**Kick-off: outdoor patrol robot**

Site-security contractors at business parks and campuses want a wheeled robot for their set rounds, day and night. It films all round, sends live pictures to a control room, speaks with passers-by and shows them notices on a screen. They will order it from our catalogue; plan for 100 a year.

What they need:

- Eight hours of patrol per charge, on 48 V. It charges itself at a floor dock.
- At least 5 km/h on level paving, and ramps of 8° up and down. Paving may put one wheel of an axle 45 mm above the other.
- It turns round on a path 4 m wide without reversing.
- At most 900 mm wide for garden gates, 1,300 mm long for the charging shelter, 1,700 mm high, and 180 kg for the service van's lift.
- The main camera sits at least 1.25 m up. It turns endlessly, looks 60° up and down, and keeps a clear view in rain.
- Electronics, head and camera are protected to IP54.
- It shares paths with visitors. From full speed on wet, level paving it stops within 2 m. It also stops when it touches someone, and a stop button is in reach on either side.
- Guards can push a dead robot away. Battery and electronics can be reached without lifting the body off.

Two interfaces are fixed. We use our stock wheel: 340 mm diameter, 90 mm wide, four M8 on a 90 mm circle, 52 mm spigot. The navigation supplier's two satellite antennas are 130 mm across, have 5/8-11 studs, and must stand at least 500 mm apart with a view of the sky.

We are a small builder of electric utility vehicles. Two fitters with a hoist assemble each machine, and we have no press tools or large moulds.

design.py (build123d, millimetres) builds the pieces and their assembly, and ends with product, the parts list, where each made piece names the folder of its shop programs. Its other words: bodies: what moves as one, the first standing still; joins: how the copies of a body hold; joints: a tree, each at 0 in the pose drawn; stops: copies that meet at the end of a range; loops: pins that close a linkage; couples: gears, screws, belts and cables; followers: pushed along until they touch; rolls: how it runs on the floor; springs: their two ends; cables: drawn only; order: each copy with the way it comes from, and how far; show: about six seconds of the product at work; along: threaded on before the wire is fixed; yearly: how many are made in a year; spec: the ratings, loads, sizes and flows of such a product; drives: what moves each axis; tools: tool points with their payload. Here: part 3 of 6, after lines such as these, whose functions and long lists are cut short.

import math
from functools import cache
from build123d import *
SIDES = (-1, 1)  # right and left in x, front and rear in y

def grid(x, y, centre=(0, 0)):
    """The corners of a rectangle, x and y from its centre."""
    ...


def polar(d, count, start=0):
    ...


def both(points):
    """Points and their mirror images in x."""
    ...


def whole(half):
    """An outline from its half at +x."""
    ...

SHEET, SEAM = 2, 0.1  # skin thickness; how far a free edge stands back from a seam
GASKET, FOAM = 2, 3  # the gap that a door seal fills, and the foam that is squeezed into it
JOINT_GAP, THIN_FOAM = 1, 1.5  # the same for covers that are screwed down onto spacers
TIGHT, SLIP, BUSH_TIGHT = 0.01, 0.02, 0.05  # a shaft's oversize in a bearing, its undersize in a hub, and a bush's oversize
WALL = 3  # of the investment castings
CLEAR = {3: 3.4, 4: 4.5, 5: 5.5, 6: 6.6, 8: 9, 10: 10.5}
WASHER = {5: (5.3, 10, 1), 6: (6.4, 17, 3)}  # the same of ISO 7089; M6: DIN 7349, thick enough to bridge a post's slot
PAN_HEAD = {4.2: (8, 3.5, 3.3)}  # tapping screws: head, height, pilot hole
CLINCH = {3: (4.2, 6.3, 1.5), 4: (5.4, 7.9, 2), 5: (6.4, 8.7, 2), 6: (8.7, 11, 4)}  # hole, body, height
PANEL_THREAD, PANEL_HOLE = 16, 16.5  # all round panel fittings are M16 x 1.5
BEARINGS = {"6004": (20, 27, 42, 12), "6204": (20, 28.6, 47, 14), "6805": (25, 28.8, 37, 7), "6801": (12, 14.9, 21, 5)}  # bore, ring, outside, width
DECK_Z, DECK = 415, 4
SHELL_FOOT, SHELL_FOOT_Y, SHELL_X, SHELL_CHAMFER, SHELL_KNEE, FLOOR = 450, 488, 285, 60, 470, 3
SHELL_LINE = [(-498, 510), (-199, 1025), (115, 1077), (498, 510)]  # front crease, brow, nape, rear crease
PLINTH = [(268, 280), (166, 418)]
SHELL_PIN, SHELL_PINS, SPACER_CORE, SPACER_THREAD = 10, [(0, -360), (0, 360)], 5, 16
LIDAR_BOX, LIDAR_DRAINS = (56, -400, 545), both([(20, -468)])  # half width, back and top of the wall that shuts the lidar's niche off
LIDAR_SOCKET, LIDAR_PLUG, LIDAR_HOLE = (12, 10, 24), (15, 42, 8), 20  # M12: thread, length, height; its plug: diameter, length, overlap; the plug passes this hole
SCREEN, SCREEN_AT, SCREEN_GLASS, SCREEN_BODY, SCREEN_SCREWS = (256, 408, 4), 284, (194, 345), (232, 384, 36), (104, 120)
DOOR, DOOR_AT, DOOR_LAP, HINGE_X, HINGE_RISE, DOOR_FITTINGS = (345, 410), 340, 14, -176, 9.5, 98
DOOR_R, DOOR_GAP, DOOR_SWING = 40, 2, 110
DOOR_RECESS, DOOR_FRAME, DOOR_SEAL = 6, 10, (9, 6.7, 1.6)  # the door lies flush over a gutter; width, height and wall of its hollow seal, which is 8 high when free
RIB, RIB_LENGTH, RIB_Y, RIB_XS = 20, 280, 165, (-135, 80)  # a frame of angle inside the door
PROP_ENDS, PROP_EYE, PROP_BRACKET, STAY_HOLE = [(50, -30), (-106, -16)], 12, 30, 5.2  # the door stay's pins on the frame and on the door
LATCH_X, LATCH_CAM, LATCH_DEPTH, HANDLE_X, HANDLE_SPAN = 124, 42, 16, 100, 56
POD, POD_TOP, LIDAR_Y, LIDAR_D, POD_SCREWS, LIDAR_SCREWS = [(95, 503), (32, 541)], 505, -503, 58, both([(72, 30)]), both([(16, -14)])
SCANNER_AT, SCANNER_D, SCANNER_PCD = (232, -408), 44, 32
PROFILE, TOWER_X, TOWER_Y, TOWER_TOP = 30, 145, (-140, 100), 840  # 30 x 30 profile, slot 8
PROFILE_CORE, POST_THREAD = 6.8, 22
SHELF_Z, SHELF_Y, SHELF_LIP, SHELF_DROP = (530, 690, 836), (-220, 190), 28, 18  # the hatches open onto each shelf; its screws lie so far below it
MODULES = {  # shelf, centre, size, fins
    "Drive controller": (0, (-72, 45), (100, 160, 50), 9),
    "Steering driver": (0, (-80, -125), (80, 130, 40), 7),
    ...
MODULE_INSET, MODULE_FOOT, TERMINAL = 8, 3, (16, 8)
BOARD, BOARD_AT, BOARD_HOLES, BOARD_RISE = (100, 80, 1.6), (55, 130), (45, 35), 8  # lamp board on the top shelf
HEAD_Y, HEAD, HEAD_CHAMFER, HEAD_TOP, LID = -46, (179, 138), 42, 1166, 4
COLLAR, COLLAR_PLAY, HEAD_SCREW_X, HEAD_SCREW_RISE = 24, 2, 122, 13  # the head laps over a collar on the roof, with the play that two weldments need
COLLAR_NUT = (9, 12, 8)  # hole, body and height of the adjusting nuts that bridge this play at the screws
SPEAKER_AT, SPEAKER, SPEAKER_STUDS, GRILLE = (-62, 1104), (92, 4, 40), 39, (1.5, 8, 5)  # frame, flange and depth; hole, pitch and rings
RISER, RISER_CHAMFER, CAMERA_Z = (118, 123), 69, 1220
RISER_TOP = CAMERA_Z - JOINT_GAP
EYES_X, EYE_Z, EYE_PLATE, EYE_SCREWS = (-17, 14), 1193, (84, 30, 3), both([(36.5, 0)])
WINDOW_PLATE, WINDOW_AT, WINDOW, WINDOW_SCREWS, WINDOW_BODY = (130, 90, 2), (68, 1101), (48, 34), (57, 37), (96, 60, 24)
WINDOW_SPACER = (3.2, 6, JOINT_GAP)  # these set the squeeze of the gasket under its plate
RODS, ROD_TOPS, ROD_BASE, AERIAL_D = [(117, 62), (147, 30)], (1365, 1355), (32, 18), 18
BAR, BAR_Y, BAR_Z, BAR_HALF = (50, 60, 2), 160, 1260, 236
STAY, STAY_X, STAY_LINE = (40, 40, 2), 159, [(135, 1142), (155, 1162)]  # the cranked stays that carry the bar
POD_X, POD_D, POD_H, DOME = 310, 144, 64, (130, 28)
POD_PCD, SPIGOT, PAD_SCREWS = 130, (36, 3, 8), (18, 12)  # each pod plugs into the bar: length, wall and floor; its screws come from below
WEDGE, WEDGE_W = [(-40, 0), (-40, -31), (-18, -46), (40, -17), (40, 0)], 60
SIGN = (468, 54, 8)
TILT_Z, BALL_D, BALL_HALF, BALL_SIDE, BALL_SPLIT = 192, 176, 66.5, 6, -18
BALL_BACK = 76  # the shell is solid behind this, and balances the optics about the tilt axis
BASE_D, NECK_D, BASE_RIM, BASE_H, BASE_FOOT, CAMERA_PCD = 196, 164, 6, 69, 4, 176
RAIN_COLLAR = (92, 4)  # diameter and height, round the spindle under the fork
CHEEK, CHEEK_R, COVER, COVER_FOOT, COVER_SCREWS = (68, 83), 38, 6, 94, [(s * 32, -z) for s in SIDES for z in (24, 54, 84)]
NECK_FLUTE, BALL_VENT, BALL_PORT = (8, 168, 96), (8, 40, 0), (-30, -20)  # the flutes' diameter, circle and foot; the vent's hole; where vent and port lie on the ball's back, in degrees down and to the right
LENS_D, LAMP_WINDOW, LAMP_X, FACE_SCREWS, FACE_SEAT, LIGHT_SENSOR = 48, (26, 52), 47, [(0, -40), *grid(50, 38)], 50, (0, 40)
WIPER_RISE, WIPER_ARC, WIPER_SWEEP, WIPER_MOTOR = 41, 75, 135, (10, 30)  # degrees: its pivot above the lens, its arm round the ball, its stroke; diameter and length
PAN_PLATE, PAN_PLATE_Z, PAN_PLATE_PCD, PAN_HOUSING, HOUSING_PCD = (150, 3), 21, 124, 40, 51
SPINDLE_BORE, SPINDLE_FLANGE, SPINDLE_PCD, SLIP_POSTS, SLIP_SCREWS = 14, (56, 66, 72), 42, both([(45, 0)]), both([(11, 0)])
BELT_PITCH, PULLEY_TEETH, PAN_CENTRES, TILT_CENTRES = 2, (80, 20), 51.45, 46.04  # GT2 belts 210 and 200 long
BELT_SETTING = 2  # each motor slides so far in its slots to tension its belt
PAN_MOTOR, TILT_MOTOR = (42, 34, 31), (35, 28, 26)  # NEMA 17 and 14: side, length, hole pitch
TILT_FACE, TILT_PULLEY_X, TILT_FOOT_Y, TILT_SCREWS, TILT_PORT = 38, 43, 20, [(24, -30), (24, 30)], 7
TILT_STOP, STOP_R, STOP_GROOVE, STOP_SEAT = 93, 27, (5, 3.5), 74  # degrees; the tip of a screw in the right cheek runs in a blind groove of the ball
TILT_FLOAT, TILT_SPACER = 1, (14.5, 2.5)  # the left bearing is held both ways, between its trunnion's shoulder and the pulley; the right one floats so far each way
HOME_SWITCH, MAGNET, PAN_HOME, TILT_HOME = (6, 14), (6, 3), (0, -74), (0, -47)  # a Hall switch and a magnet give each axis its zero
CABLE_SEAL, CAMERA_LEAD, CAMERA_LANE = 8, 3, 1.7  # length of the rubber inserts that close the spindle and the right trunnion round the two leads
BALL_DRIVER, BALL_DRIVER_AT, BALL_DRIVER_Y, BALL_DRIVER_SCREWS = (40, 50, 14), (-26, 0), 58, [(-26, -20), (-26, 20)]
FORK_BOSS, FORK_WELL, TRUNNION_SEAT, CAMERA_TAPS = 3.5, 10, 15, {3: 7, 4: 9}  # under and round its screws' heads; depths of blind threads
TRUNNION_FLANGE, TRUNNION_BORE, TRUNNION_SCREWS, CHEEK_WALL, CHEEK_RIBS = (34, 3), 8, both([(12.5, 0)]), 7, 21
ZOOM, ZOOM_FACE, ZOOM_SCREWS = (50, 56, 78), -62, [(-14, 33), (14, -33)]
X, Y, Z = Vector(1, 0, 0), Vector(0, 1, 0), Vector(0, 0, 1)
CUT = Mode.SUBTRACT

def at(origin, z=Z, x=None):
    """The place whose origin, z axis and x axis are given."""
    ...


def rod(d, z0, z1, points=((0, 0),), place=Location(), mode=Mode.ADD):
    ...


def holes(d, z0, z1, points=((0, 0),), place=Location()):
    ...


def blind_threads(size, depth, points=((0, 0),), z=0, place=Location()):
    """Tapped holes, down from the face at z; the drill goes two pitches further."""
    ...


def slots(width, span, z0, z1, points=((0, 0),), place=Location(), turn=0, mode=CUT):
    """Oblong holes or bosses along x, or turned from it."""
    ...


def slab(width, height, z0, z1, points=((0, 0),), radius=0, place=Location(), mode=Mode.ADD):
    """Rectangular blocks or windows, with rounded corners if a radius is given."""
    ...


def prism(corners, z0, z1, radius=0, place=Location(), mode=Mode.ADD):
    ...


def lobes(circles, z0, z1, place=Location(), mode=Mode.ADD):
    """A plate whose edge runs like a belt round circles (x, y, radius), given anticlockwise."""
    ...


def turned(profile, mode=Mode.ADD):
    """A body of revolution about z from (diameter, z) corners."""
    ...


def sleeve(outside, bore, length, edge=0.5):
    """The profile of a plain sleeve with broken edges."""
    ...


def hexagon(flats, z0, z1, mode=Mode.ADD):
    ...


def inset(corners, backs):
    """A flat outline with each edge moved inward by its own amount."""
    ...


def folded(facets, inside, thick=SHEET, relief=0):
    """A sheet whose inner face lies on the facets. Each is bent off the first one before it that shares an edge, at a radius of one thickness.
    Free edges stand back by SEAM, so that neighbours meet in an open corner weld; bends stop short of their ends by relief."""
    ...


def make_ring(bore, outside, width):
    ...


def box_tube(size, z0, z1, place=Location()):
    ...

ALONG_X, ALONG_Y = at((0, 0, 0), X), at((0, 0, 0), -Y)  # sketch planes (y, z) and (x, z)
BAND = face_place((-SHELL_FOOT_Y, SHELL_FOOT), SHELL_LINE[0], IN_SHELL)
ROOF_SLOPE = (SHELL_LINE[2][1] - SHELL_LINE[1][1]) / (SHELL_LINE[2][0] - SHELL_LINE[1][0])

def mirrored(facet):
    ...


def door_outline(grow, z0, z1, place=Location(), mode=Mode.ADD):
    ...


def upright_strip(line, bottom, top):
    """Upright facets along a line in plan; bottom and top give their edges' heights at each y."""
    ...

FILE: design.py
def make_plinth():
    with BuildPart() as plinth:
        add(folded(upright_strip(whole([(PLINTH[0][0], -SEAM), *PLINTH]), lambda y: GASKET - SEAM, lambda y: SHELL_FOOT - DECK_Z + SEAM), (0, 0, 0)))
    return plinth.part


def make_plinth_gasket():
    line = whole([*[(x, -y) for x, y in reversed(PLINTH)], *PLINTH])
    with BuildPart() as gasket:
        for grow, mode in ((4.5, Mode.ADD), (-3, CUT)):
            prism([(p.X, p.Y) for p in inset(line, [-grow] * 8)], 0, FOAM, 3, mode=mode)
    return gasket.part


def make_shell_spacer():
    with BuildPart() as spacer:
        turned(sleeve(20, SPACER_CORE, SHELL_FOOT - DECK_Z))
        holes(6, 0, SPACER_THREAD)  # tapped M6
    return spacer.part


def make_shell_pin():
    with BuildPart() as pin:
        turned([(0, -12), (5, -12), (6, -11.5), (6, 0), (SHELL_PIN, 0), (SHELL_PIN, 6), (5, 16), (0, 16)])
        hexagon(3, 12, 16, CUT)
    return pin.part


LIDAR_WAY = at((0, LIDAR_BOX[1] + SHEET, SHELL_FOOT + 4 + LIDAR_SOCKET[2]), Y)


def make_lidar_box():
    """What comes in at the pod's slots or round the dome runs out through the floor, outside the plinth."""
    (half, back, top), low, (crease, brow) = LIDAR_BOX, SHELL_FOOT + FLOOR, SHELL_LINE[:2]
    foot = -SHELL_FOOT_Y + (crease[0] + SHELL_FOOT_Y) * FLOOR / (crease[1] - SHELL_FOOT)
    lean = (brow[0] - crease[0]) / (brow[1] - crease[1])
    side = [(half, y, z) for y, z in ((back, low), (back, top), (crease[0] + (top - crease[1]) * lean, top), crease, (foot, low))]
    lid = whole([(half, back, top), (half, crease[0] + (top + SHEET - crease[1]) * lean, top)])
    with BuildPart() as box:
        add(folded([whole([(half, back, low), (half, back, top)]), lid, *mirrored(side)], (0, back - 10, top - 10), relief=2))
        holes(LIDAR_HOLE, -SHEET, 0, place=LIDAR_WAY)
    return box.part


def make_lidar_pod():
    (x0, y0), (x1, y1) = POD
    plan = whole([(x1, -y1), (x0, -y0), (x0, 23 - y0)])
    with BuildPart() as pod:
        prism(plan, SHELL_FOOT, POD_TOP)
        prism(whole([(x1 - 1, 3 - y1), (58, 20 - y1), (58, 23 - y0)]), SHELL_FOOT + 4, POD_TOP - 3, mode=CUT)
        split(bisect_by=Plane(BAND), keep=Keep.TOP)
        holes(LIDAR_D + 1, POD_TOP - 3, POD_TOP, [(0, LIDAR_Y)])
        slab(LIDAR_D + 1, 20, POD_TOP - 3, POD_TOP, [(0, LIDAR_Y + 10)], mode=CUT)
        slab(4, 34, y1 - 4, y1, [(x, SHELL_FOOT + 26) for x in (-17, 0, 17)], 1.5, ALONG_Y, CUT)
        holes(CLEAR[3], SHELL_FOOT, SHELL_FOOT + 4, LIDAR_SCREWS, Pos(0, LIDAR_Y))
        holes(PAN_HEAD[4.2][2], 0, 13, POD_SCREWS, BAND)
    return pod.part


def make_lidar():
    height = POD_TOP - SHELL_FOOT - 4
    with BuildPart() as lidar:
        rod(LIDAR_D, 0, height)
        with Locations((0, 0, height)):
            Sphere(LIDAR_D / 2 - 1, arc_size1=0, align=None)
        rod(LIDAR_SOCKET[0], LIDAR_D / 2 - 2, LIDAR_D / 2 + LIDAR_SOCKET[1], [(0, -LIDAR_SOCKET[2])], at((0, 0, 0), Y))
        holes(3, 0, 8, LIDAR_SCREWS)
    return lidar.part


def make_lidar_plug():
    """z = 0 is the end of the lidar's socket."""
    d, length, overlap = LIDAR_PLUG
    with BuildPart() as plug:
        turned([(0, 0), (LIDAR_SOCKET[0], 0), (LIDAR_SOCKET[0], -overlap), (d, -overlap), (d, 4), (d - 2, 4), (d - 2, length - overlap - 12), (8, length - overlap), (0, length - overlap)])
    return plug.part


def make_scanner():
    with BuildPart() as scanner:
        turned([(0, -32), (SCANNER_D - 8, -32), (SCANNER_D - 4, -14), (SCANNER_D, -14), (SCANNER_D, 0), (10, 0), (10, 10), (0, 10)])
        holes(3, -8, 0, polar(SCANNER_PCD, 3))
    return scanner.part


def make_speaker():
    side, flange, depth = SPEAKER
    with BuildPart() as speaker:
        slab(side, side, 0, flange, radius=8)
        turned([(0, flange), (side - 4, flange), (44, depth - 14), (56, depth - 14), (56, depth), (0, depth)])
        turned([(0, 0), (side - 8, 0), (24, 18), (0, 15)], CUT)
        holes(CLEAR[4], 0, flange, grid(SPEAKER_STUDS, SPEAKER_STUDS))
    return speaker.part


SCREEN_BED = [side + 3 for side in SCREEN_GLASS]


def make_screen():
    with BuildPart() as screen:
        slab(SCREEN[0], SCREEN[1], 0, SCREEN[2], radius=4)
        slab(SCREEN_BODY[0], SCREEN_BODY[1], -SCREEN_BODY[2], 0, radius=3)
        slab(*SCREEN_BED, 0, SCREEN[2], mode=CUT)
        holes(4, -SCREEN_BODY[2], 9 - SCREEN_BODY[2], grid(*SCREEN_SCREWS))
    return screen.part


def make_screen_seal():
    with BuildPart() as seal:
        slab(*SCREEN_BED, 0, SCREEN[2] - 0.5)
        slab(*[side - 0.6 for side in SCREEN_GLASS], SCREEN[2] - 2.75, SCREEN[2], mode=CUT)  # the glass squeezes it by a fifth
        slab(*[side - 8 for side in SCREEN_GLASS], 0, SCREEN[2], mode=CUT)
    return seal.part


def make_screen_glass():
    with BuildPart() as glass:
        slab(*SCREEN_GLASS, SCREEN[2] - 3, SCREEN[2] - 0.5)
    return glass.part


def make_screen_gasket():
    with BuildPart() as gasket:
        slab(SCREEN[0] - 2, SCREEN[1] - 2, 0, THIN_FOAM, radius=3)
        slab(SCREEN_BODY[0] + 2, SCREEN_BODY[1] + 2, 0, THIN_FOAM, radius=3, mode=CUT)
    return gasket.part


def make_screen_clamp():
    """Its leg bears inside the shell, and sets the squeeze of the gasket under the bezel."""
    x0, x1, back, half = SCREEN_SCREWS[0] - 10, SCREEN_BODY[0] / 2 + 6, -SCREEN_BODY[2], SCREEN_SCREWS[1] + 30
    toe = SEAM - SHEET - JOINT_GAP
    with BuildPart() as clamp:
        add(folded([[(x0, -half, back), (x1, -half, back), (x1, half, back), (x0, half, back)], [(x1, -half, back), (x1, half, back), (x1, half, toe), (x1, -half, toe)]], (0, 0, 0)))
        holes(CLEAR[4], back - SHEET, back, grid(*SCREEN_SCREWS)[2:])
    return clamp.part


LATCHES = [(LATCH_X, s * DOOR_FITTINGS) for s in SIDES]
HANDLE_SCREWS = [(HANDLE_X, s * HANDLE_SPAN / 2) for s in SIDES]


def make_rear_door():
    with BuildPart() as door:
        door_outline(0, 0, SHEET)
        holes(PANEL_HOLE, 0, SHEET, LATCHES)
        holes(CLEAR[4], 0, SHEET, HANDLE_SCREWS)
    return door.part


def door_ring(inner, thick):
    with BuildPart() as ring:
        door_outline(DOOR_GAP + DOOR_FRAME, 0, thick)
        door_outline(inner, 0, thick, mode=CUT)
    return ring.part


def make_door_recess():
    return door_ring(DOOR_GAP, DOOR_RECESS)


def make_door_ledge():
    """With the recess it makes a gutter round the seal, which spills over its lower edge before the water stands at the seal."""
    return door_ring(-DOOR_LAP, SHEET)

def make_door_gasket():
    width, height, wall = DOOR_SEAL
    with BuildPart() as gasket:
        door_outline(width - DOOR_LAP, 0, height)
        door_outline(-DOOR_LAP, 0, height, mode=CUT)
        fillet(gasket.edges().group_by(Axis.Z)[-1], 4)
        with BuildPart(mode=CUT) as hollow:
            door_outline(width - wall - DOOR_LAP, wall, height - wall)
            door_outline(wall - DOOR_LAP, wall, height - wall, mode=CUT)
            fillet(hollow.edges().group_by(Axis.Z)[-1], 4 - wall)
    return gasket.part


def angle_bar(leg, length, pin=None):
    with BuildPart() as bar:
        prism([(0, 0), (leg, 0), (leg, SHEET), (SHEET, SHEET), (SHEET, leg), (0, leg)], -length / 2, length / 2)
        if pin:
            holes(STAY_HOLE, 0, SHEET, [pin], ALONG_X)
    return bar.part


LEDGE_BACK = -2 * SHEET - DOOR_RECESS
RIB_PIN, BRACKET_PIN = (-SHEET - PROP_ENDS[1][1], PROP_ENDS[1][0]), (LEDGE_BACK - PROP_ENDS[0][1], 0)


def make_cross_rib():
    return angle_bar(RIB, RIB_LENGTH, RIB_PIN)


def make_long_rib():
    return angle_bar(RIB, 2 * RIB_Y)


def make_stay_bracket():
    return angle_bar(PROP_BRACKET, PROP_BRACKET, BRACKET_PIN)


def prop_length(angle):
    """From pin to pin, with the door so far open."""
    hinge = Vector(HINGE_X, HINGE_RISE)
    return ((Vector(PROP_ENDS[1]) - hinge).rotate(Axis.Z, angle) + hinge - Vector(PROP_ENDS[0])).length


PROP_SLACK, PROP_STROKE, PROP_PISTON = 2, prop_length(DOOR_SWING) - prop_length(0), (20, 26)


def make_door_stay():
    """A catch inside holds the rod fully out, until the door is pulled once more."""
    bottom, shoulder = PROP_PISTON[0] - PROP_SLACK, PROP_PISTON[1] + PROP_STROKE
    with BuildPart() as tube:
        turned([(0, 4), (8, 4), (10, 8), (10, shoulder + 12), (6.1, shoulder + 12), (6.1, shoulder), (8.1, shoulder), (8.1, bottom), (0, bottom)])
        rod(12, -PROP_EYE / 2, PROP_EYE / 2, place=ALONG_X)
        holes(6.1, -PROP_EYE, PROP_EYE, place=ALONG_X)
    return tube.part


def make_door_stay_rod():
    (low, high), eye = PROP_PISTON, prop_length(0)
    with BuildPart() as part:
        turned([(0, low), (8, low), (8, high), (6, high), (6, eye - 4), (0, eye - 4)])
        rod(12, -PROP_EYE / 2, PROP_EYE / 2, [(0, eye)], ALONG_X)
        holes(6.1, -PROP_EYE, PROP_EYE, [(0, eye)], ALONG_X)
    return part.part


def make_shoulder_screw():
    """Its shoulder stands on z = 0."""
    head = PROP_EYE + 0.2
    with BuildPart() as screw:
        turned([(0, -9.5), (4, -9.5), (5, -9), (5, 0), (6, 0), (6, head), (10, head), (10, head + 4), (0, head + 4)])
        hexagon(3, head + 1.5, head + 4, CUT)
    return screw.part


def make_hinge_post():
    """The pin runs along z; y is outward from the shell."""
    with BuildPart() as leaf:
        for s in SIDES:
            rod(10, s * 6, s * 15)
            prism([(-5, -HINGE_RISE), (1, -HINGE_RISE), (1, 0), (-5, 0)], *sorted((s * 6, s * 15)))
        slab(11, 4, -15, 15, [(-10.5, 2 - HINGE_RISE)])
        rod(5, -6, 6)
    return leaf.part


def make_hinge_leaf():
    face = -HINGE_RISE
    with BuildPart() as leaf:
        rod(10, -5.9, 5.9)
        prism([(0, face + 1), (4, face), (20, face), (20, face + 4), (3, 4)], -5.9, 5.9)
        slab(14, 4, -15, 15, [(13, face + 2)])
        holes(5.1, -6, 6)
    return leaf.part


def make_handle():
    with BuildPart() as handle:
        with BuildLine():
            FilletPolyline(*[(0, s * HANDLE_SPAN / 2, z) for s, z in ((-1, 0), (-1, 22), (1, 22), (1, 0))], radius=9)
        with BuildSketch(Plane((0, -HANDLE_SPAN / 2, 0))):
            Circle(4)
        sweep()
        holes(4, 0, 9, [(0, s * HANDLE_SPAN / 2) for s in SIDES])
    return handle.part


# ---------------------------------------------------------------- tower and electronics
def profile_outline():
    half = PROFILE / 2
    side = [(half - 1, half), (4.1, half), (4.1, half - 2.2), (8.2, half - 2.2), (8.2, half - 5), (4.2, half - 9)]
    side += [(-x, y) for x, y in reversed(side)]
    return [p for x_y in (lambda x, y: (x, y), lambda x, y: (-y, x), lambda x, y: (-x, -y), lambda x, y: (y, -x)) for p in (x_y(*q) for q in side)]


POST_HOLES = [(0, z - SHELF_DROP - DECK_Z) for z in SHELF_Z]


def make_tower_post():
    length = TOWER_TOP - DECK_Z
    with BuildPart() as post:
        prism(profile_outline(), 0, length)
        holes(PROFILE_CORE, 0, length)
        holes(8, 0, POST_THREAD)  # tapped M8
        holes(CLEAR[6], -PROFILE, PROFILE, POST_HOLES, ALONG_X)
    return post.part


def module_screws(size, centre=(0, 0)):
    return grid(size[0] / 2 - MODULE_INSET, size[1] / 2 - MODULE_INSET, centre)


SHELF_X = TOWER_X - PROFILE / 2 - SHEET


def shelf(level):
    deck = whole([(SHELF_X, y, -SHEET) for y in SHELF_Y])
    lip = [(SHELF_X, SHELF_Y[0], -SHEET), (SHELF_X, SHELF_Y[1], -SHEET), (SHELF_X, SHELF_Y[1], -SHELF_LIP), (SHELF_X, SHELF_Y[0], -SHELF_LIP)]
    with BuildPart() as tray:
        add(folded([deck, *mirrored(lip)], (0, 0, -SHELF_LIP)))
        holes(CLINCH[6][0], -TOWER_X, TOWER_X, [(y, -SHELF_DROP) for y in TOWER_Y], ALONG_X)
        holes(CLINCH[4][0], -SHEET, 0, [p for k, centre, size, _ in MODULES.values() if k == level for p in module_screws(size, centre)])
        if level == 2:
            holes(4.2, -SHEET, 0, grid(*BOARD_HOLES, BOARD_AT))
    return tray.part


def make_power_shelf():
    return shelf(0)


def make_computer_shelf():
    return shelf(1)


def make_radio_shelf():
    return shelf(2)


def module_case(size, fins=0, feet=False):
    """A bought unit with a row of keyed sockets along the middle of its top. It has four M4 holes below, or feet that are screwed down from above."""
    width, length, height = size
    with BuildPart() as case:
        slab(width, length, 0, height, radius=4)
        if fins:
            pitch = (width - 8) / fins
            slab(pitch / 2, length, height - 10, height, [((k - (fins - 1) / 2) * pitch, 0) for k in range(fins)], mode=CUT)
        slab(TERMINAL[0], length - 10, height - 10, height + TERMINAL[1], radius=2)
        if feet:
            slab(2 * MODULE_INSET + 11, 2 * MODULE_INSET + 11, MODULE_FOOT, height, grid(width / 2, length / 2), 4, mode=CUT)
        holes(CLEAR[4] if feet else 4, 0, 9, module_screws(size))
    return case.part


def make_module(name):
    return module_case(*MODULES[name][2:], feet=True)


def make_lamp_board():
    with BuildPart() as board:
        slab(BOARD[0], BOARD[1], 0, BOARD[2], radius=3)
        holes(3.2, 0, BOARD[2], grid(*BOARD_HOLES))
    return board.part


# ---------------------------------------------------------------- head, built about the camera's pan axis
def octagon(half, chamfer_size):
    """Anticlockwise from the front right corner; the first four corners lie at +x."""
    x, y = half
    return whole([(x - chamfer_size, -y), (x, chamfer_size - y), (x, y - chamfer_size), (x - chamfer_size, y)])


HEAD_LINE, RISER_LINE = octagon(HEAD, HEAD_CHAMFER), octagon(RISER, RISER_CHAMFER)
HEAD_FACE = at((0, -HEAD[1] - SHEET, 0), -Y)


def roof_height(y):
    return SHELL_LINE[1][1] + (y + HEAD_Y - SHELL_LINE[1][0]) * ROOF_SLOPE + SHEET * math.hypot(1, ROOF_SLOPE)


def head_foot(y):
    return roof_height(y) + GASKET - 0.2


COLLAR_LINE = [(p.X, p.Y) for p in inset(HEAD_LINE, [SHEET + COLLAR_PLAY] * 8)]
HEAD_FIX = [at((s * HEAD_SCREW_X, e * (HEAD[1] + SHEET), round(roof_height(e * HEAD[1]) + HEAD_SCREW_RISE)), e * Y) for e in SIDES for s in SIDES]
SPEAKER_FIX = grid(SPEAKER_STUDS, SPEAKER_STUDS, SPEAKER_AT)


def collar_half(corners, uphill, screws):
    with BuildPart() as collar:
        add(folded(upright_strip(whole(corners), lambda y: roof_height(y + uphill), lambda y: roof_height(y) + COLLAR), (0, 0, HEAD_TOP)))
        for place in screws:
            holes(COLLAR_NUT[0], -2 * SHEET - COLLAR_PLAY, 0, place=place)  # reamed
    return collar.part


def make_collar_front():
    return collar_half(COLLAR_LINE[2::-1], 0, HEAD_FIX[:2])


def make_collar_back():
    return collar_half(COLLAR_LINE[2:4], SHEET, HEAD_FIX[2:])


def make_collar_nut():
    """The screw first winds its sleeve out until this meets the head's wall, and then clamps the wall to it."""
    (shank, body, height), reach = COLLAR_NUT, SHEET + COLLAR_PLAY
    with BuildPart() as nut:
        turned([(4, -reach), (shank - 1, -reach), (shank - 1, -SHEET), (shank + BUSH_TIGHT, 0.5 - SHEET), (shank + BUSH_TIGHT, 0), (body, 0), (body, height), (4, height)])
    return nut.part


def make_head_front():
    with BuildPart() as wall:
        add(folded(upright_strip(whole(HEAD_LINE[2::-1]), head_foot, lambda y: HEAD_TOP), (0, 0, HEAD_TOP)))
        slab(WINDOW_BODY[0] + 2, WINDOW_BODY[1] + 2, -SHEET, 0, [WINDOW_AT], 4, HEAD_FACE, CUT)
        holes(CLINCH[3][0], -SHEET, 0, grid(*WINDOW_SCREWS, WINDOW_AT), HEAD_FACE)
        hole, pitch, rings = GRILLE
        holes(hole, -SHEET, 0, [(0, 0), *[p for k in range(1, rings + 1) for p in polar(2 * k * pitch, 6 * k)]], HEAD_FACE * Pos(SPEAKER_AT))
        holes(4, -SHEET, 0, SPEAKER_FIX, HEAD_FACE)  # flush-head studs
        for place in HEAD_FIX[:2]:
            holes(CLEAR[4], -SHEET, 0, place=place)
    return wall.part


def stay_root(s):
    """Where a stay's centre line meets the outside of the head's rear chamfer."""
    return at((s * STAY_X, sum(HEAD) - HEAD_CHAMFER + SHEET * math.sqrt(2) - STAY_X, STAY_LINE[0][1]), (s, 1, 0))


def make_head_back():
    with BuildPart() as wall:
        add(folded(upright_strip(whole(HEAD_LINE[2:4]), lambda y: head_foot(y + SHEET), lambda y: HEAD_TOP), (0, 0, HEAD_TOP)))
        for s in SIDES:
            holes(28, -SHEET, 0, place=stay_root(s))
        for place in HEAD_FIX[2:]:
            holes(CLEAR[4], -SHEET, 0, place=place)
    return wall.part


def lid_plate(line):
    prism([(p.X, p.Y) for p in inset(line, [SEAM] * 8)], -LID, 0, 3)


def make_head_lid():
    with BuildPart() as lid:
        lid_plate(HEAD_LINE)
        prism(octagon((RISER[0] - 10, RISER[1] - 10), RISER_CHAMFER - 6), -LID, 0, 8, mode=CUT)
        holes(PANEL_HOLE, -LID, 0, both(RODS), Pos(0, -HEAD_Y))
    return lid.part


def make_head_gasket():
    stretch = math.hypot(1, ROOF_SLOPE)
    with BuildPart() as gasket:
        for grow, mode in ((5, Mode.ADD), (0.5 - COLLAR_PLAY, CUT)):
            prism([(p.X, p.Y * stretch) for p in inset(HEAD_LINE, [-grow] * 8)], 0, FOAM, 3, mode=mode)
    return gasket.part


EYE_FIX = [(sum(EYES_X) / 2 + x, EYE_Z) for x, _ in EYE_SCREWS]


def riser_wall(eyes, screws=()):
    line = whole([(RISER[0], SEAM), *RISER_LINE[1::-1]])
    with BuildPart() as wall:
        add(folded(upright_strip(line, lambda y: HEAD_TOP - SEAM, lambda y: RISER_TOP), (0, 0, RISER_TOP)))
        holes(PANEL_HOLE, RISER[1], RISER[1] + SHEET, [(x, EYE_Z) for x in eyes], ALONG_Y)
        if screws:
            holes(CLEAR[3], RISER[1], RISER[1] + SHEET, screws, ALONG_Y)
    return wall.part


def make_riser_front():
    return riser_wall(EYES_X, EYE_FIX)


def make_riser_back():
    return riser_wall([0])


def make_eye_plate():
    """It backs the wall and keeps the two front cameras parallel."""
    width, height, thick = EYE_PLATE
    with BuildPart() as plate:
        slab(width, height, 0, thick, radius=4)
        holes(PANEL_HOLE, 0, thick, both([((EYES_X[1] - EYES_X[0]) / 2, 0)]))
        holes(3, 0, thick, EYE_SCREWS)  # tapped M3
    return plate.part


def make_riser_lid():
    with BuildPart() as lid:
        lid_plate(RISER_LINE)
        holes(140, -LID, 0)
        holes(CLINCH[5][0], -LID, 0, polar(CAMERA_PCD, 4, 45))
    return lid.part


WINDOW_PANE, WINDOW_EYE = (-6, 2), (0, 32)


def make_face_sensor():
    with BuildPart() as sensor:
        slab(WINDOW_PLATE[0], WINDOW_PLATE[1], 0, WINDOW_PLATE[2], radius=3)
        slab(WINDOW[0] + 10, WINDOW[1] + 10, 0, WINDOW_PLATE[2] + 1.5, [WINDOW_PANE], 2)
        slab(WINDOW_BODY[0], WINDOW_BODY[1], -WINDOW_BODY[2], 0, radius=4)
        slab(*WINDOW, 0, 4, [WINDOW_PANE], mode=CUT)
        holes(9, 0, 4, [WINDOW_EYE])
        slab(2, 22, 1, 4, [(31, 2)], mode=CUT)
        holes(CLEAR[3], 0, WINDOW_PLATE[2], grid(*WINDOW_SCREWS))
    return sensor.part


def make_face_gasket():
    with BuildPart() as gasket:
        slab(WINDOW_PLATE[0] - 1, WINDOW_PLATE[1] - 1, 0, THIN_FOAM, radius=3)
        slab(WINDOW_BODY[0] + 2, WINDOW_BODY[1] + 2, 0, THIN_FOAM, radius=4, mode=CUT)
        holes(WINDOW_SPACER[1], 0, THIN_FOAM, grid(*WINDOW_SCREWS))
    return gasket.part


def make_face_window():
    with BuildPart() as window:
        slab(*WINDOW, 0, 3, [WINDOW_PANE])
    return window.part


def make_face_lens():
    with BuildPart() as lens:
        rod(9, 0, 2.5, [WINDOW_EYE])
    return lens.part


def make_aerial_base():
    (width, height), span = ROD_BASE, math.dist(*RODS)
    with BuildPart() as base:
        with BuildSketch():
            SlotCenterToCenter(span, width)
        extrude(amount=height)
        chamfer(base.edges().group_by(Axis.Z)[-1], 1.5)
        holes(PANEL_HOLE, 0, height, both([(span / 2, 0)]))
    return base.part


def make_aerial(top):
    length, stud = top - HEAD_TOP - ROD_BASE[1], ROD_BASE[1] + LID + 12
    with BuildPart() as aerial:
        turned([(0, -stud), (PANEL_THREAD, -stud), (PANEL_THREAD, 0), (AERIAL_D + 3, 0), (AERIAL_D + 3, 5), (AERIAL_D, 6), (AERIAL_D, length - 14), (AERIAL_D + 2, length - 14), (AERIAL_D + 2, length - 1), (AERIAL_D, length), (0, length)])
    return aerial.part


def mitred_tube(length, start, end):
    """A length of stay tube along z; start and end are the (mitre, bevel) of its cuts."""
    with BuildPart() as tube:
        box_tube(STAY, -STAY[0], length + STAY[0])
        for z, angles, keep in ((0, start, Keep.TOP), (length, end, Keep.BOTTOM)):
            split(bisect_by=Plane((0, 0, z), z_dir=(*[-math.tan(math.radians(a)) for a in angles], 1)), keep=keep)
    return tube.part


STAY_CUTS = {  # length, start, end
    "left": (STAY_LINE[0][0] - HEAD_Y - stay_root(1).position.Y, (45, 0), (0, -22.5)),
    "right": (STAY_LINE[0][0] - HEAD_Y - stay_root(1).position.Y, (-45, 0), (0, -22.5)),
    "knee": (math.dist(*STAY_LINE), (0, 22.5), (0, -22.5)),
    "upright": (BAR_Z - BAR[1] / 2 - STAY_LINE[1][1], (0, 22.5), (0, 0)),
}


def make_left_stay():
    return mitred_tube(*STAY_CUTS["left"])


def make_right_stay():
    return mitred_tube(*STAY_CUTS["right"])


def make_stay_knee():
    return mitred_tube(*STAY_CUTS["knee"])


def make_stay_upright():
    return mitred_tube(*STAY_CUTS["upright"])


BAR_UNDER = at((0, 0, 0), -Y)  # sketch plane (y, x) of the robot on the bar's underside
BAR_CABLE_HOLES = [(STAY_LINE[1][0] - BAR_Y, s * STAY_X) for s in SIDES]
BAR_SCREWS = grid(PAD_SCREWS[1], BAR_HALF - PAD_SCREWS[0])


def make_antenna_bar():
    with BuildPart() as bar:
        box_tube(BAR, -BAR_HALF, BAR_HALF)
        holes(24, BAR[1] / 2 - 2 * BAR[2], BAR[1], BAR_CABLE_HOLES, BAR_UNDER)
        holes(CLEAR[4], BAR[1] / 2 - 2 * BAR[2], BAR[1], BAR_SCREWS, BAR_UNDER)
        holes(12, BAR[0] / 2 - 2 * BAR[2], BAR[0], place=ALONG_X)
    return bar.part


POD_FIX, POD_PAD = polar(POD_PCD, 4, 45), BAR_HALF - POD_X


POD_SPIGOT = [side - 2 * BAR[2] - 0.6 for side in BAR[:2]]
PAD_FIXINGS = [(POD_PAD - PAD_SCREWS[0], s * PAD_SCREWS[1]) for s in SIDES]
POD_LEDGE = at((0, 0, WALL - POD_H / 2), -Z)


def antenna_pod_casting():
    (length, wall, floor), (width, height), half = SPIGOT, POD_SPIGOT, POD_H / 2
    with BuildPart() as pod:
        rod(POD_D, -half, half)
        fillet(pod.edges().group_by(Axis.Z)[-1], 2)
        slab(BAR[0], BAR[1], POD_PAD, POD_PAD + 12, radius=1.5 * BAR[2], place=ALONG_X)
        slab(width, height, POD_PAD - length, POD_PAD, radius=2, place=ALONG_X)
        chamfer(pod.edges().group_by(Axis.X)[0], 1)
        holes(POD_D - 2 * WALL, -half, half - WALL)
        slab(width - 2 * wall, height - wall - floor, POD_PAD - length, POD_PAD + 14, [(0, (floor - wall) / 2)], 3, ALONG_X, CUT)  # cable way
        for turn in range(45, 360, 90):  # posts for the cover
            slots(6, 3.5, WALL - half, half - WALL, [(POD_PCD / 2 + 1.75, 0)], Rot(0, 0, turn), mode=Mode.ADD)
    return pod.part


def make_antenna_pod():
    half, low = POD_H / 2, -POD_SPIGOT[1] / 2
    with BuildPart() as pod:
        add(antenna_pod_casting())
        blind_threads(3, CAMERA_TAPS[3], POD_FIX, place=POD_LEDGE)
        holes(PANEL_HOLE, half - WALL, half)  # 5/8-11 antenna stud
        holes(4, low, low + SPIGOT[2], PAD_FIXINGS)  # tapped M4
    return pod.part


SIDE_EYE = at(((WEDGE[2][0] + WEDGE[3][0]) / 2, 0, (WEDGE[2][1] + WEDGE[3][1]) / 2), (WEDGE[3][1] - WEDGE[2][1], 0, WEDGE[2][0] - WEDGE[3][0]))


def wedge(less, mode=Mode.ADD):
    """The housing of the side camera, or its hollow."""
    prism([(p.X, p.Y) for p in inset(WEDGE, [less, less, less, less, -WALL])], less - WEDGE_W / 2, WEDGE_W / 2 - less, place=ALONG_Y, mode=mode)


def pod_cover_casting():
    with BuildPart() as cover:
        rod(POD_D - 2 * WALL - 0.8, 0, WALL)
        wedge(0)
        wedge(SHEET, CUT)
    return cover.part


def make_pod_cover():
    with BuildPart() as cover:
        add(pod_cover_casting())
        holes(CLEAR[3], 0, WALL, POD_FIX)
        holes(PANEL_HOLE, -2 * SHEET, 0, place=SIDE_EYE)
    return cover.part


def make_satellite_antenna():
    d, height = DOME
    with BuildPart() as antenna:
        with BuildSketch(Plane.XZ):
            with BuildLine():
                Polyline((0, height), (0, -18), (7.94, -18), (7.94, 0), (d / 2 - 2, 0), (d / 2, 3), (d / 2, 8))
                TangentArc((0, height), (d / 2, 8), tangent=(1, 0))
            make_face()
        revolve(axis=Axis.Z)
    return antenna.part


def make_message_bar():
    with BuildPart() as sign:
        slab(SIGN[0], SIGN[1], 0, SIGN[2], radius=2)
        rod(10, -6, 0)  # socket
    return sign.part


# ---------------------------------------------------------------- camera: base and pan drive, z from its foot
PAN_FLOOR, PAN_SWITCH_Z = PAN_PLATE_Z + PAN_PLATE[1], BASE_H - 1.5


def flutes(width, foot, mode):
    """One at each foot screw, open to the outside."""
    for turn in range(45, 360, 90):
        slots(width, 20, foot, BASE_H, [(CAMERA_PCD / 2 + 10, 0)], Rot(0, 0, turn), mode=mode)


def rain_collar(foot, gap=0, mode=Mode.ADD):
    """The collar on the base, or with a gap the room for it in the fork's ribs."""
    (d, height), half = RAIN_COLLAR, 1.8 + 2 * gap
    turned([(d - half - 0.2, foot), (d + half + 0.2, foot), (d + half, foot + height + gap), (d - half, foot + height + gap)], mode)


CAMERA_FIX, PAN_POSTS, BASE_EYE = polar(CAMERA_PCD, 4, 45), polar(PAN_PLATE_PCD, 4, 45), SPINDLE_FLANGE[0] + 3


def camera_base_casting():
    outside, ceiling = [(0, 0), (BASE_D, 0), (BASE_D - 0.3, BASE_RIM), (NECK_D, BASE_H), (0, BASE_H)], BASE_H - WALL
    with BuildPart() as base:
        turned(outside)
        turned([(0, 0), (BASE_D - 2 * WALL, 0), (BASE_D - 2 * WALL - 0.3, BASE_RIM), (NECK_D - 5, ceiling), (0, ceiling)], CUT)
        flutes(18, 0, Mode.ADD)
        turned(outside, Mode.INTERSECT)
        flutes(13, BASE_FOOT, CUT)
        rain_collar(BASE_H)
        with Locations(*[(*p, (PAN_FLOOR + ceiling) / 2) for p in PAN_POSTS]):
            Cone(4, 7, ceiling - PAN_FLOOR)  # they thicken toward their risers
        slab(10, 12, ceiling - 4, ceiling, [(PAN_HOME[0], PAN_HOME[1] - 1)], 1)
        holes(HOME_SWITCH[0] + 0.3, ceiling - 4, PAN_SWITCH_Z, [PAN_HOME])
        holes(BASE_EYE, ceiling, BASE_H)
    return base.part


def make_camera_base():
    with BuildPart() as base:
        add(camera_base_casting())
        holes(CLEAR[5], 0, BASE_FOOT, CAMERA_FIX)
        blind_threads(4, CAMERA_TAPS[4], PAN_POSTS, place=at((0, 0, PAN_FLOOR), -Z))
    return base.part


def make_camera_gasket():
    with BuildPart() as gasket:
        rod(BASE_D, 0, THIN_FOAM)
        holes(2 * CAMERA_PCD - BASE_D, 0, THIN_FOAM)
        holes(WASHER[5][1], 0, THIN_FOAM, CAMERA_FIX)
    return gasket.part


CAMERA_DRIVER, CAMERA_DRIVER_AT = (56, 34, 18), (0, -51)
PAN_WAY, PAN_WAYS = 18, both([(60, -12)])  # for cables


def make_pan_plate():
    d, thick = PAN_PLATE
    with BuildPart() as plate:
        rod(d, 0, thick)
        holes(33, 0, thick)
        slots(22.4, BELT_SETTING, 0, thick, [(0, PAN_CENTRES)], turn=90)
        slots(CLEAR[3], BELT_SETTING, 0, thick, grid(PAN_MOTOR[2] / 2, PAN_MOTOR[2] / 2, (0, PAN_CENTRES)), turn=90)  # NEMA 17
        holes(CLEAR[3], 0, thick, polar(HOUSING_PCD, 4, 45) + SLIP_POSTS)
        holes(CLEAR[4], 0, thick, PAN_POSTS + module_screws(CAMERA_DRIVER, CAMERA_DRIVER_AT))
        holes(PAN_WAY, 0, thick, PAN_WAYS)
    return plate.part


def make_pan_housing():
    _, _, outer, width = BEARINGS["6805"]
    top, seat = PAN_HOUSING, outer - 0.02  # N7
    with BuildPart() as housing:
        turned([(seat + 0.6, 0), (57, 0), (58, 0.5), (58, 7), (45, 7), (45, top - 0.5), (44, top), (seat + 0.6, top), (seat, top - 0.3), (seat, top - width), (33, top - width), (33, width), (seat, width), (seat, 0.3)])
        holes(3, 0, 7, polar(HOUSING_PCD, 4, 45))  # tapped M3
    return housing.part


def make_pan_spindle():
    (flange, low, top), (d, _, _, width), shoulder = SPINDLE_FLANGE, BEARINGS["6805"], PAN_FLOOR + PAN_HOUSING
    journal = [(d - SLIP, 2.5), (d - SLIP, shoulder - width), (d + TIGHT, shoulder - width + 1), (d + TIGHT, shoulder)]  # the pulley clamps the lower bearing; the upper one is pressed on
    with BuildPart() as spindle:
        turned([(SPINDLE_BORE, 2), (d - 1, 2), *journal, (28, shoulder), (28, low), (flange, low), (flange, top - 0.5), (flange - 1, top), (SPINDLE_BORE, top)])
        holes(4, low, top, polar(SPINDLE_PCD, 4, 45))  # tapped M4
    return spindle.part


def pitch_radius(teeth):
    return teeth * BELT_PITCH / math.tau


def make_pulley(teeth, bore, hub, nose=0):
    """GT2 for a 6 mm belt. The hub's end is z = 0; a nose below it bears on a bearing's inner ring."""
    r = pitch_radius(teeth) - 0.254
    with BuildPart() as pulley:
        rod(hub, 0, 7)
        for z in (7, 15):
            rod(2 * r + 3.6, z, z + 1)
        with BuildSketch(Plane.XY.offset(8)):
            Circle(r)
            with PolarLocations(r, teeth):
                Rectangle(1.5, 1.2, mode=CUT)
        extrude(amount=7)
        if nose:
            rod(28, -nose, 0)
        holes(bore, -nose, 16)
        holes(3, 0, hub, [(0, 3.5)], ALONG_X)
    return pulley.part


def make_set_screw():
    with BuildPart() as screw:
        turned([(0, -5), (2.3, -5), (3, -4.6), (3, 0), (0, 0)])
        hexagon(1.5, -2, 0, CUT)
    return screw.part


def make_belt(centres):
    """Drawn on the pulleys' tips, without its teeth"""
    with BuildPart() as belt:
        for grow, mode in ((0.38, Mode.ADD), (-0.254, CUT)):
            lobes([(0, 0, pitch_radius(PULLEY_TEETH[0]) + grow), (centres, 0, pitch_radius(PULLEY_TEETH[1]) + grow)], -3, 3, mode=mode)
    return belt.part


def make_stepper(size):
    side, length, pitch = size
    with BuildPart() as motor:
        prism(octagon((side / 2, side / 2), 3), -length, 0)
        rod(22, 0, 2)
        holes(0.55 * side + 0.4, 4 - length, -4)
        holes(5.1, -4, 2)
        holes(3, -4.5, 0, grid(pitch / 2, pitch / 2))
    return motor.part


def make_stepper_rotor(size):
    side, length, _ = size
    with BuildPart() as rotor:
        turned([(0, 4.1 - length), (0.55 * side, 4.1 - length), (0.55 * side, -4.1), (5, -4.1), (5, 22), (0, 22)])
    return rotor.part


SLIP_Z = -3


def make_slip_post():
    with BuildPart() as post:
        hexagon(5.5, 0, PAN_PLATE_Z - SLIP_Z)
        holes(3, 0, PAN_PLATE_Z - SLIP_Z)
    return post.part


def make_slip_strap():
    with BuildPart() as strap:
        slab(2 * SLIP_POSTS[1][0] + 14, 18, 0, SHEET, radius=4)
        holes(CLEAR[3], 0, SHEET, SLIP_POSTS + SLIP_SCREWS)
        holes(9, 0, SHEET)
    return strap.part


def make_slip_ring():
    with BuildPart() as stator:
        turned([(0, 0), (30, 0), (30, 4), (12.5, 4), (12.5, 28), (6.1, 28), (6.1, 8), (0, 8)])
        holes(3, 0, 4, SLIP_SCREWS)
    return stator.part


def make_slip_rotor():
    with BuildPart() as rotor:
        turned([(0, 8.1), (6, 8.1), (6, 28.1), (SPINDLE_BORE - 0.06, 28.1), (SPINDLE_BORE - 0.06, 40), (0, 40)])
    return rotor.part


# ---------------------------------------------------------------- camera: fork and ball, about the tilt axis
FORK_FOOT, FORK_SEAT = BASE_H + 1 - TILT_Z, SPINDLE_FLANGE[2] - TILT_Z
FORK_SCREW_Z, POCKET_X, CHEEK_FLOOR, CHEEK_FOOT = FORK_SEAT + FORK_BOSS, CHEEK[0] + CHEEK_WALL, CHEEK[0] + WALL, COVER_FOOT + 2
SADDLE_D, CHEEK_WINDOW, MAGNET_SEAT = BALL_D + 4, (20, 16 - COVER_FOOT), CHEEK[0] + WALL / 2 + MAGNET[1]
TRUNNION_FACE = POCKET_X + TRUNNION_FLANGE[1]
STOP_FIX = [(-STOP_R, 0)]  # behind the axis, seen from the right


def cheek_outline(half, foot, z0, z1, place=Location(), mode=Mode.ADD):
    with BuildSketch(Plane(place).offset(z0)) as outline:
        Circle(half)
        with Locations((0, -foot / 2)):
            Rectangle(2 * half, foot)
    extrude(outline.sketch, amount=z1 - z0, mode=mode)


FORK_FIX = polar(SPINDLE_PCD, 4, 45)


def camera_fork_casting():
    neck_top, depth = -57, CHEEK[1] - CHEEK_FLOOR
    right, left = (at((s * CHEEK[1], 0, 0), -s * X, -s * Y) for s in SIDES)  # z runs inward
    with BuildPart() as fork:
        turned([(0, FORK_FOOT), (NECK_D, FORK_FOOT), (NECK_D - 2, neck_top), (0, neck_top + 7)])
        for inward in (right, left):
            cheek_outline(CHEEK_R, CHEEK_FOOT, 0, depth + WALL, inward)
        with BuildPart(mode=CUT):  # the hollow of the neck
            turned([(0, FORK_FOOT), (NECK_D - 2 * WALL, FORK_FOOT), (NECK_D - 2 * WALL - 2, neck_top), (0, neck_top)])
            holes(SADDLE_D + 2 * WALL, -NECK_D, NECK_D, place=ALONG_Y)
            slab(NECK_D, NECK_D, -CHEEK_FOOT, neck_top, both([(CHEEK[0] + NECK_D / 2, 0)]), mode=CUT)
        rod(15, FORK_SEAT, -84, FORK_FIX)
        for turn in range(45, 360, 90):  # ribs, whose ends centre the fork on the spindle
            prism(whole([(1.2, FORK_FOOT), (1.2, -71.5)]), SPINDLE_PCD / 2 + 5.5, NECK_D / 2 - 2, place=Rot(0, 0, turn) * ALONG_X)
        slab(9, 11, FORK_FOOT, -84, [(PAN_HOME[0], PAN_HOME[1] - 1)], 1)
        holes(MAGNET[0] + 0.3, FORK_FOOT, FORK_FOOT + MAGNET[1], [PAN_HOME])
        rain_collar(BASE_H - TILT_Z, 1.5, CUT)
        with BuildPart(mode=CUT):  # the saddle under the ball
            rod(SADDLE_D, -NECK_D, NECK_D, place=ALONG_Y)
            Box(2 * CHEEK[0], 2 * NECK_D, 2 * SADDLE_D, mode=Mode.INTERSECT)
        holes(NECK_FLUTE[0], -NECK_FLUTE[2], neck_top, polar(NECK_FLUTE[1], 4, 45))
        holes(SPINDLE_FLANGE[0] + 0.4, FORK_FOOT, FORK_SEAT)
        holes(FORK_WELL, FORK_SCREW_Z, -80, FORK_FIX)
        for inward in (right, left):
            cheek_outline(CHEEK_R - WALL, CHEEK_FOOT - WALL, 0, depth, inward, CUT)
            slots(7, 1.6, 0, depth, [(x + math.copysign(0.8, x), y) for x, y in COVER_SCREWS], inward, mode=Mode.ADD)
            slab(2, CHEEK_FOOT, 0, depth, both([(CHEEK_RIBS, -CHEEK_FOOT / 2 - 1)]), place=inward)
            rod(21, CHEEK[1] - POCKET_X, depth, place=inward)
            slots(7, 2 * TRUNNION_SCREWS[1][0], CHEEK[1] - POCKET_X, depth, place=inward, mode=Mode.ADD)
            holes(TRUNNION_SEAT - 2, 0, depth + WALL, place=inward)
            slab(CHEEK_WINDOW[0], CHEEK_WINDOW[0], depth, depth + 5, [(0, CHEEK_WINDOW[1])], 3, inward, CUT)  # cable way
        rod(MAGNET[0] + 4, CHEEK[1] - MAGNET_SEAT, depth, [TILT_HOME], right)
        holes(MAGNET[0] + 0.3, CHEEK[1] - MAGNET_SEAT, depth + WALL / 2, [TILT_HOME], right)
        slots(8, 5, CHEEK[1] - STOP_SEAT, depth, [(STOP_R + 2.5, 0)], right, mode=Mode.ADD)  # boss of the tilt stop
    return fork.part


CHEEK_FACES = [at((0, 0, 0), s * X, s * Y) for s in SIDES]


def make_camera_fork():
    with BuildPart() as fork:
        add(camera_fork_casting())
        holes(CLEAR[4], FORK_SEAT, FORK_SCREW_Z, FORK_FIX)
        for cheek in CHEEK_FACES:
            holes(TRUNNION_SEAT, CHEEK[0], POCKET_X, place=cheek)  # reamed
            holes(3, CHEEK[0], POCKET_X, TRUNNION_SCREWS, cheek)  # tapped M3
            blind_threads(3, CAMERA_TAPS[3], COVER_SCREWS, CHEEK[1], cheek)
        holes(4, CHEEK[0], STOP_SEAT, STOP_FIX, CHEEK_FACES[0])  # tapped M4
    return fork.part


def make_cheek_cover():
    with BuildPart() as cover:
        cheek_outline(CHEEK_R, CHEEK_FOOT, 0, COVER)
        fillet(cover.edges().group_by(Axis.Z)[-1], COVER - 2)
        rod(11, 0, COVER, COVER_SCREWS)
        cheek_outline(CHEEK_R - 12, COVER_FOOT - 6, 0, COVER - 1.6, mode=CUT)
        holes(CLEAR[3], 0, COVER, COVER_SCREWS)
        holes(6.4, 3, COVER, COVER_SCREWS)
    return cover.part


def trunnion(shoulder, inside):
    """inside: the corners of its section from the flange's face back to the tip."""
    flange, d = TRUNNION_FLANGE[0], BEARINGS["6801"][0] - SLIP
    with BuildPart() as pin:
        turned([(d - 1, TILT_PULLEY_X), (d, TILT_PULLEY_X + 0.5), (d, shoulder), (TRUNNION_SEAT - 1, shoulder), (TRUNNION_SEAT - 0.1, shoulder + 0.5), (TRUNNION_SEAT - 0.1, POCKET_X), (flange, POCKET_X), (flange, TRUNNION_FACE), *inside])
        holes(CLEAR[3], POCKET_X, TRUNNION_FACE, TRUNNION_SCREWS)
    return pin.part


def make_trunnion():
    return trunnion(BALL_HALF, [(0, TRUNNION_FACE), (0, TILT_PULLEY_X)])


def make_floating_trunnion():
    return trunnion(BALL_HALF + TILT_FLOAT, [(TRUNNION_BORE + 2, TRUNNION_FACE), (TRUNNION_BORE, TRUNNION_FACE - 1), (TRUNNION_BORE, TILT_PULLEY_X)])


def make_tilt_spacer():
    return make_ring(BEARINGS["6801"][0] + 0.1, *TILT_SPACER)


def make_cable_seal(bore):
    """Slit from the side, so that it goes round leads that have their plugs on; its bore squeezes it shut."""
    free = 1.1 * bore
    with BuildPart() as seal:
        turned([(0, -CABLE_SEAL), (bore - 0.6, -CABLE_SEAL), (free, 2 - CABLE_SEAL), (free, 0), (0, 0)])
        holes(CAMERA_LEAD, -CABLE_SEAL, 0, both([(CAMERA_LANE, 0)]))
    return seal.part


def make_vent_plug():
    """Its membrane lets the ball breathe, so that the window stays clear."""
    d = BALL_VENT[0]
    with BuildPart() as plug:
        turned([(4, -5), (d - 1, -5), (d + 0.2, -4), (d + 0.2, 0), (d + 4, 0), (d + 3, 1), (0, 1), (0, 0.5), (4, 0.5)])
    return plug.part

def on_ball(d, down_by, right_by):
    """The rim of a hole in the ball's back."""
    return Rot(0, 0, right_by) * Rot(-90 - down_by, 0, 0) * Pos(0, 0, math.sqrt(BALL_D ** 2 - d ** 2) / 2)


BACK_HOLES = [(BALL_VENT[0], on_ball(*BALL_VENT)), (TILT_PORT, on_ball(TILT_PORT, *BALL_PORT))]  # the ball is flushed with dry air through the second


def ball_body(less=0):
    with BuildPart() as ball:
        Sphere(BALL_D / 2 - less, rotation=(0, 90, 0))
        Box(2 * (BALL_HALF - less), BALL_D, BALL_D, mode=Mode.INTERSECT)
    return ball.part


TILT_DIAGONAL = TILT_MOTOR[2] / math.sqrt(2)
TILT_PORTS = [(TILT_CENTRES, s * TILT_DIAGONAL) for s in SIDES]  # the motor stands on a corner, and its two screws clear the belt
SHELL_POSTS = ((FACE_SCREWS, BALL_SPLIT), (TILT_SCREWS, TILT_FOOT_Y), (BALL_DRIVER_SCREWS, BALL_DRIVER_Y))
TILT_SEAT, TILT_WAY, POST_TAP = BEARINGS["6801"][2] + 0.05, 18, 10  # both bearings are bonded in on one mandrel
STOP_ARC = TILT_STOP - math.degrees((STOP_GROOVE[0] - 4) / 2 / STOP_R)  # to the centre of each end of the groove


def ball_shell_casting():
    """Its room is straight ahead of the equator, so that the die's core draws."""
    with BuildPart() as shell:
        add(ball_body())
        with BuildPart(mode=CUT):
            add(ball_body(WALL))
            rod(BALL_D - 2 * WALL - 4, -BALL_BACK, BALL_D, place=ALONG_Y, mode=Mode.INTERSECT)
            Box(2 * (BALL_HALF - BALL_SIDE), BALL_D, BALL_D, mode=Mode.INTERSECT)
        with BuildPart():  # posts for the face, the tilt motor and the driver
            for points, y in SHELL_POSTS:
                rod(8, -BALL_D / 2, -y, points, ALONG_Y)
            add(ball_body(1), mode=Mode.INTERSECT)
        split(bisect_by=Plane(ALONG_Y).offset(-BALL_SPLIT), keep=Keep.BOTTOM)
    return shell.part


def make_ball_shell():
    inner, width = BALL_HALF - BALL_SIDE, BEARINGS["6801"][3]
    with BuildPart() as shell:
        add(ball_shell_casting())
        for points, y in SHELL_POSTS:
            blind_threads(3, POST_TAP, points, -y, ALONG_Y)
        for s in SIDES:
            holes(TILT_SEAT, s * (BALL_HALF - width), s * BALL_HALF, place=ALONG_X)
        holes(TILT_WAY, -BALL_HALF, BALL_HALF, place=ALONG_X)
        holes(TILT_PORT, inner, BALL_HALF, TILT_PORTS, ALONG_X)  # the belt is tensioned through these
        holes(HOME_SWITCH[0] + 0.1, -BALL_HALF, -inner, [TILT_HOME], ALONG_X)
        for d, place in BACK_HOLES:
            holes(d, -2 * WALL, 1, place=place)
        with BuildSketch(Plane.YZ.offset(-BALL_HALF)):  # the groove of the tilt stop
            with BuildLine(mode=Mode.PRIVATE) as arc:
                CenterArc((0, 0), STOP_R, -STOP_ARC, 2 * STOP_ARC)
            SlotArc(arc.edge(), STOP_GROOVE[0])
        extrude(amount=STOP_GROOVE[1], dir=X, mode=CUT)
    return shell.part


def make_port_plug():
    with BuildPart() as plug:
        turned([(0, -5), (TILT_PORT - 1, -5), (TILT_PORT + 0.2, -4), (TILT_PORT + 0.2, 0), (TILT_PORT + 2, 0), (TILT_PORT + 1, 0.6), (0, 0.6)])
    return plug.part


@cache
def make_button(d, length):
    """A magnet, or a sensor in a plain barrel; its face is z = 0."""
    with BuildPart() as barrel:
        rod(d, -length, 0)
    return barrel.part


def make_ball_driver():
    width, height, thick = BALL_DRIVER
    with BuildPart() as driver:
        slab(width, height, 0, 2, radius=4)
        slab(width, height - 20, 2, thick, radius=2)
        holes(CLEAR[3], 0, 2, [(x - BALL_DRIVER_AT[0], z) for x, z in BALL_DRIVER_SCREWS])
    return driver.part


LAMP_BACK, LAMP_LEAD, LENS_SEAT, LIGHT_FACE, ZOOM_TAP = 52, 6, 81, 76, 7
WIPER_PIVOT = Rot(90 - WIPER_RISE, 0, 0) * Pos(0, 0, BALL_D / 2)  # it points at the ball's centre, so the blade stays on the surface


def lamp_outline(grow, z0, z1, xs, mode=Mode.ADD):
    slab(LAMP_WINDOW[0] + 2 * grow, LAMP_WINDOW[1] + 2 * grow, z0, z1, [(x, 0) for x in xs], 11 + grow, ALONG_Y, mode)


def ball_face_casting():
    """The heat sink of the lamps in its wells, and of the zoom block on the ring round its lens."""
    lamps = (-LAMP_X, LAMP_X)
    with BuildPart() as face:
        add(ball_body())
        add(ball_body(WALL), mode=CUT)
        with BuildPart():  # bosses and lamp wells
            rod(10, -BALL_SPLIT, BALL_D / 2, FACE_SCREWS, ALONG_Y)
            rod(8, -ZOOM_FACE, BALL_D / 2, ZOOM_SCREWS, ALONG_Y)
            rod(LENS_D + 4, -ZOOM_FACE, BALL_D / 2, place=ALONG_Y)
            lamp_outline(WALL, LAMP_BACK - WALL, BALL_D / 2, lamps)
            slab(BALL_HALF - LAMP_X, LAMP_WINDOW[1] + 2 * WALL, LAMP_BACK - WALL, BALL_D / 2, both([((BALL_HALF + LAMP_X) / 2, 0)]), place=ALONG_Y)
            with BuildPart():  # a pad for the wiper and the light sensor
                slots(16, 14, 0, BALL_D / 2, [(0, 50)], ALONG_Y, 90, Mode.ADD)
                add(ball_body(2 * WALL), mode=CUT)
            add(ball_body(1), mode=Mode.INTERSECT)
        split(bisect_by=Plane(ALONG_Y).offset(-BALL_SPLIT), keep=Keep.TOP)
        holes(LENS_D - 4, -ZOOM_FACE, BALL_D, place=ALONG_Y)
        holes(LENS_D + 0.4, LENS_SEAT, BALL_D, place=ALONG_Y)
        lamp_outline(0.2, LAMP_BACK, BALL_D, lamps, CUT)
        holes(6.4, FACE_SEAT, BALL_D, FACE_SCREWS, ALONG_Y)
    return face.part


def make_ball_face():
    with BuildPart() as face:
        add(ball_face_casting())
        holes(LAMP_LEAD, LAMP_BACK - WALL, LAMP_BACK, both([(LAMP_X, 0)]), ALONG_Y)
        holes(CLEAR[3], -BALL_SPLIT, FACE_SEAT, FACE_SCREWS, ALONG_Y)
        blind_threads(3, ZOOM_TAP, [(x, -z) for x, z in ZOOM_SCREWS], place=at((0, ZOOM_FACE, 0), Y))
        holes(6.1, -ZOOM_FACE, BALL_D, [LIGHT_SENSOR], ALONG_Y)
        holes(WIPER_MOTOR[0] + 0.1, -9, 1, place=WIPER_PIVOT)
    return face.part


def make_lens_window():
    """A dome that lies flush with the ball, for the wiper."""
    with BuildPart() as window:
        with BuildSketch(Plane.XZ):
            with Locations((0, -LENS_SEAT)):
                Circle(BALL_D / 2)
                Circle(BALL_D / 2 - 3, mode=CUT)
            with Locations((LENS_D / 2 - 1, 1)):
                Rectangle(2, 2)
            Rectangle(LENS_D / 2, BALL_D, align=(Align.MIN, Align.MIN), mode=Mode.INTERSECT)
        revolve(axis=Axis.Z)
    return window.part


def make_night_lamp():
    with BuildPart() as lamp:
        lamp_outline(0, LAMP_BACK, BALL_D / 2, [LAMP_X])
        add(ball_body(1.5), mode=Mode.INTERSECT)
    return lamp.part


def make_zoom_block():
    width, height, length = ZOOM
    with BuildPart() as block:
        slab(width, height, -ZOOM_FACE - length, -ZOOM_FACE, radius=4, place=ALONG_Y)
        rod(42, -ZOOM_FACE, LENS_SEAT - 4, place=ALONG_Y)
        slab(9, 12, -ZOOM_FACE - 2, -ZOOM_FACE, [(x, z - math.copysign(1, z)) for x, z in ZOOM_SCREWS], 2, ALONG_Y)
        holes(CLEAR[3], -ZOOM_FACE - 2, -ZOOM_FACE, ZOOM_SCREWS, ALONG_Y)
    return block.part


def make_wiper_motor():
    d, length = WIPER_MOTOR
    with BuildPart() as motor:
        turned([(0, -length), (d, -length), (d, 0), (3.1, 0), (3.1, -3), (7.1, -3), (7.1, -8), (0, -8)])
    return motor.part


def wiper_strip(width, low, high, start=0):
    """A strip round the ball at the pivot's height, between two distances from the ball's surface."""
    section = Plane.YZ.rotated((0, 0, -start))
    with BuildSketch(section) as strip:
        with PolarLocations(BALL_D / 2 + (low + high) / 2, 1, 180 - WIPER_RISE):
            Rectangle(high - low, width)
    revolve(strip.sketch, Axis((0, 0, 0), -Z), WIPER_ARC - start)
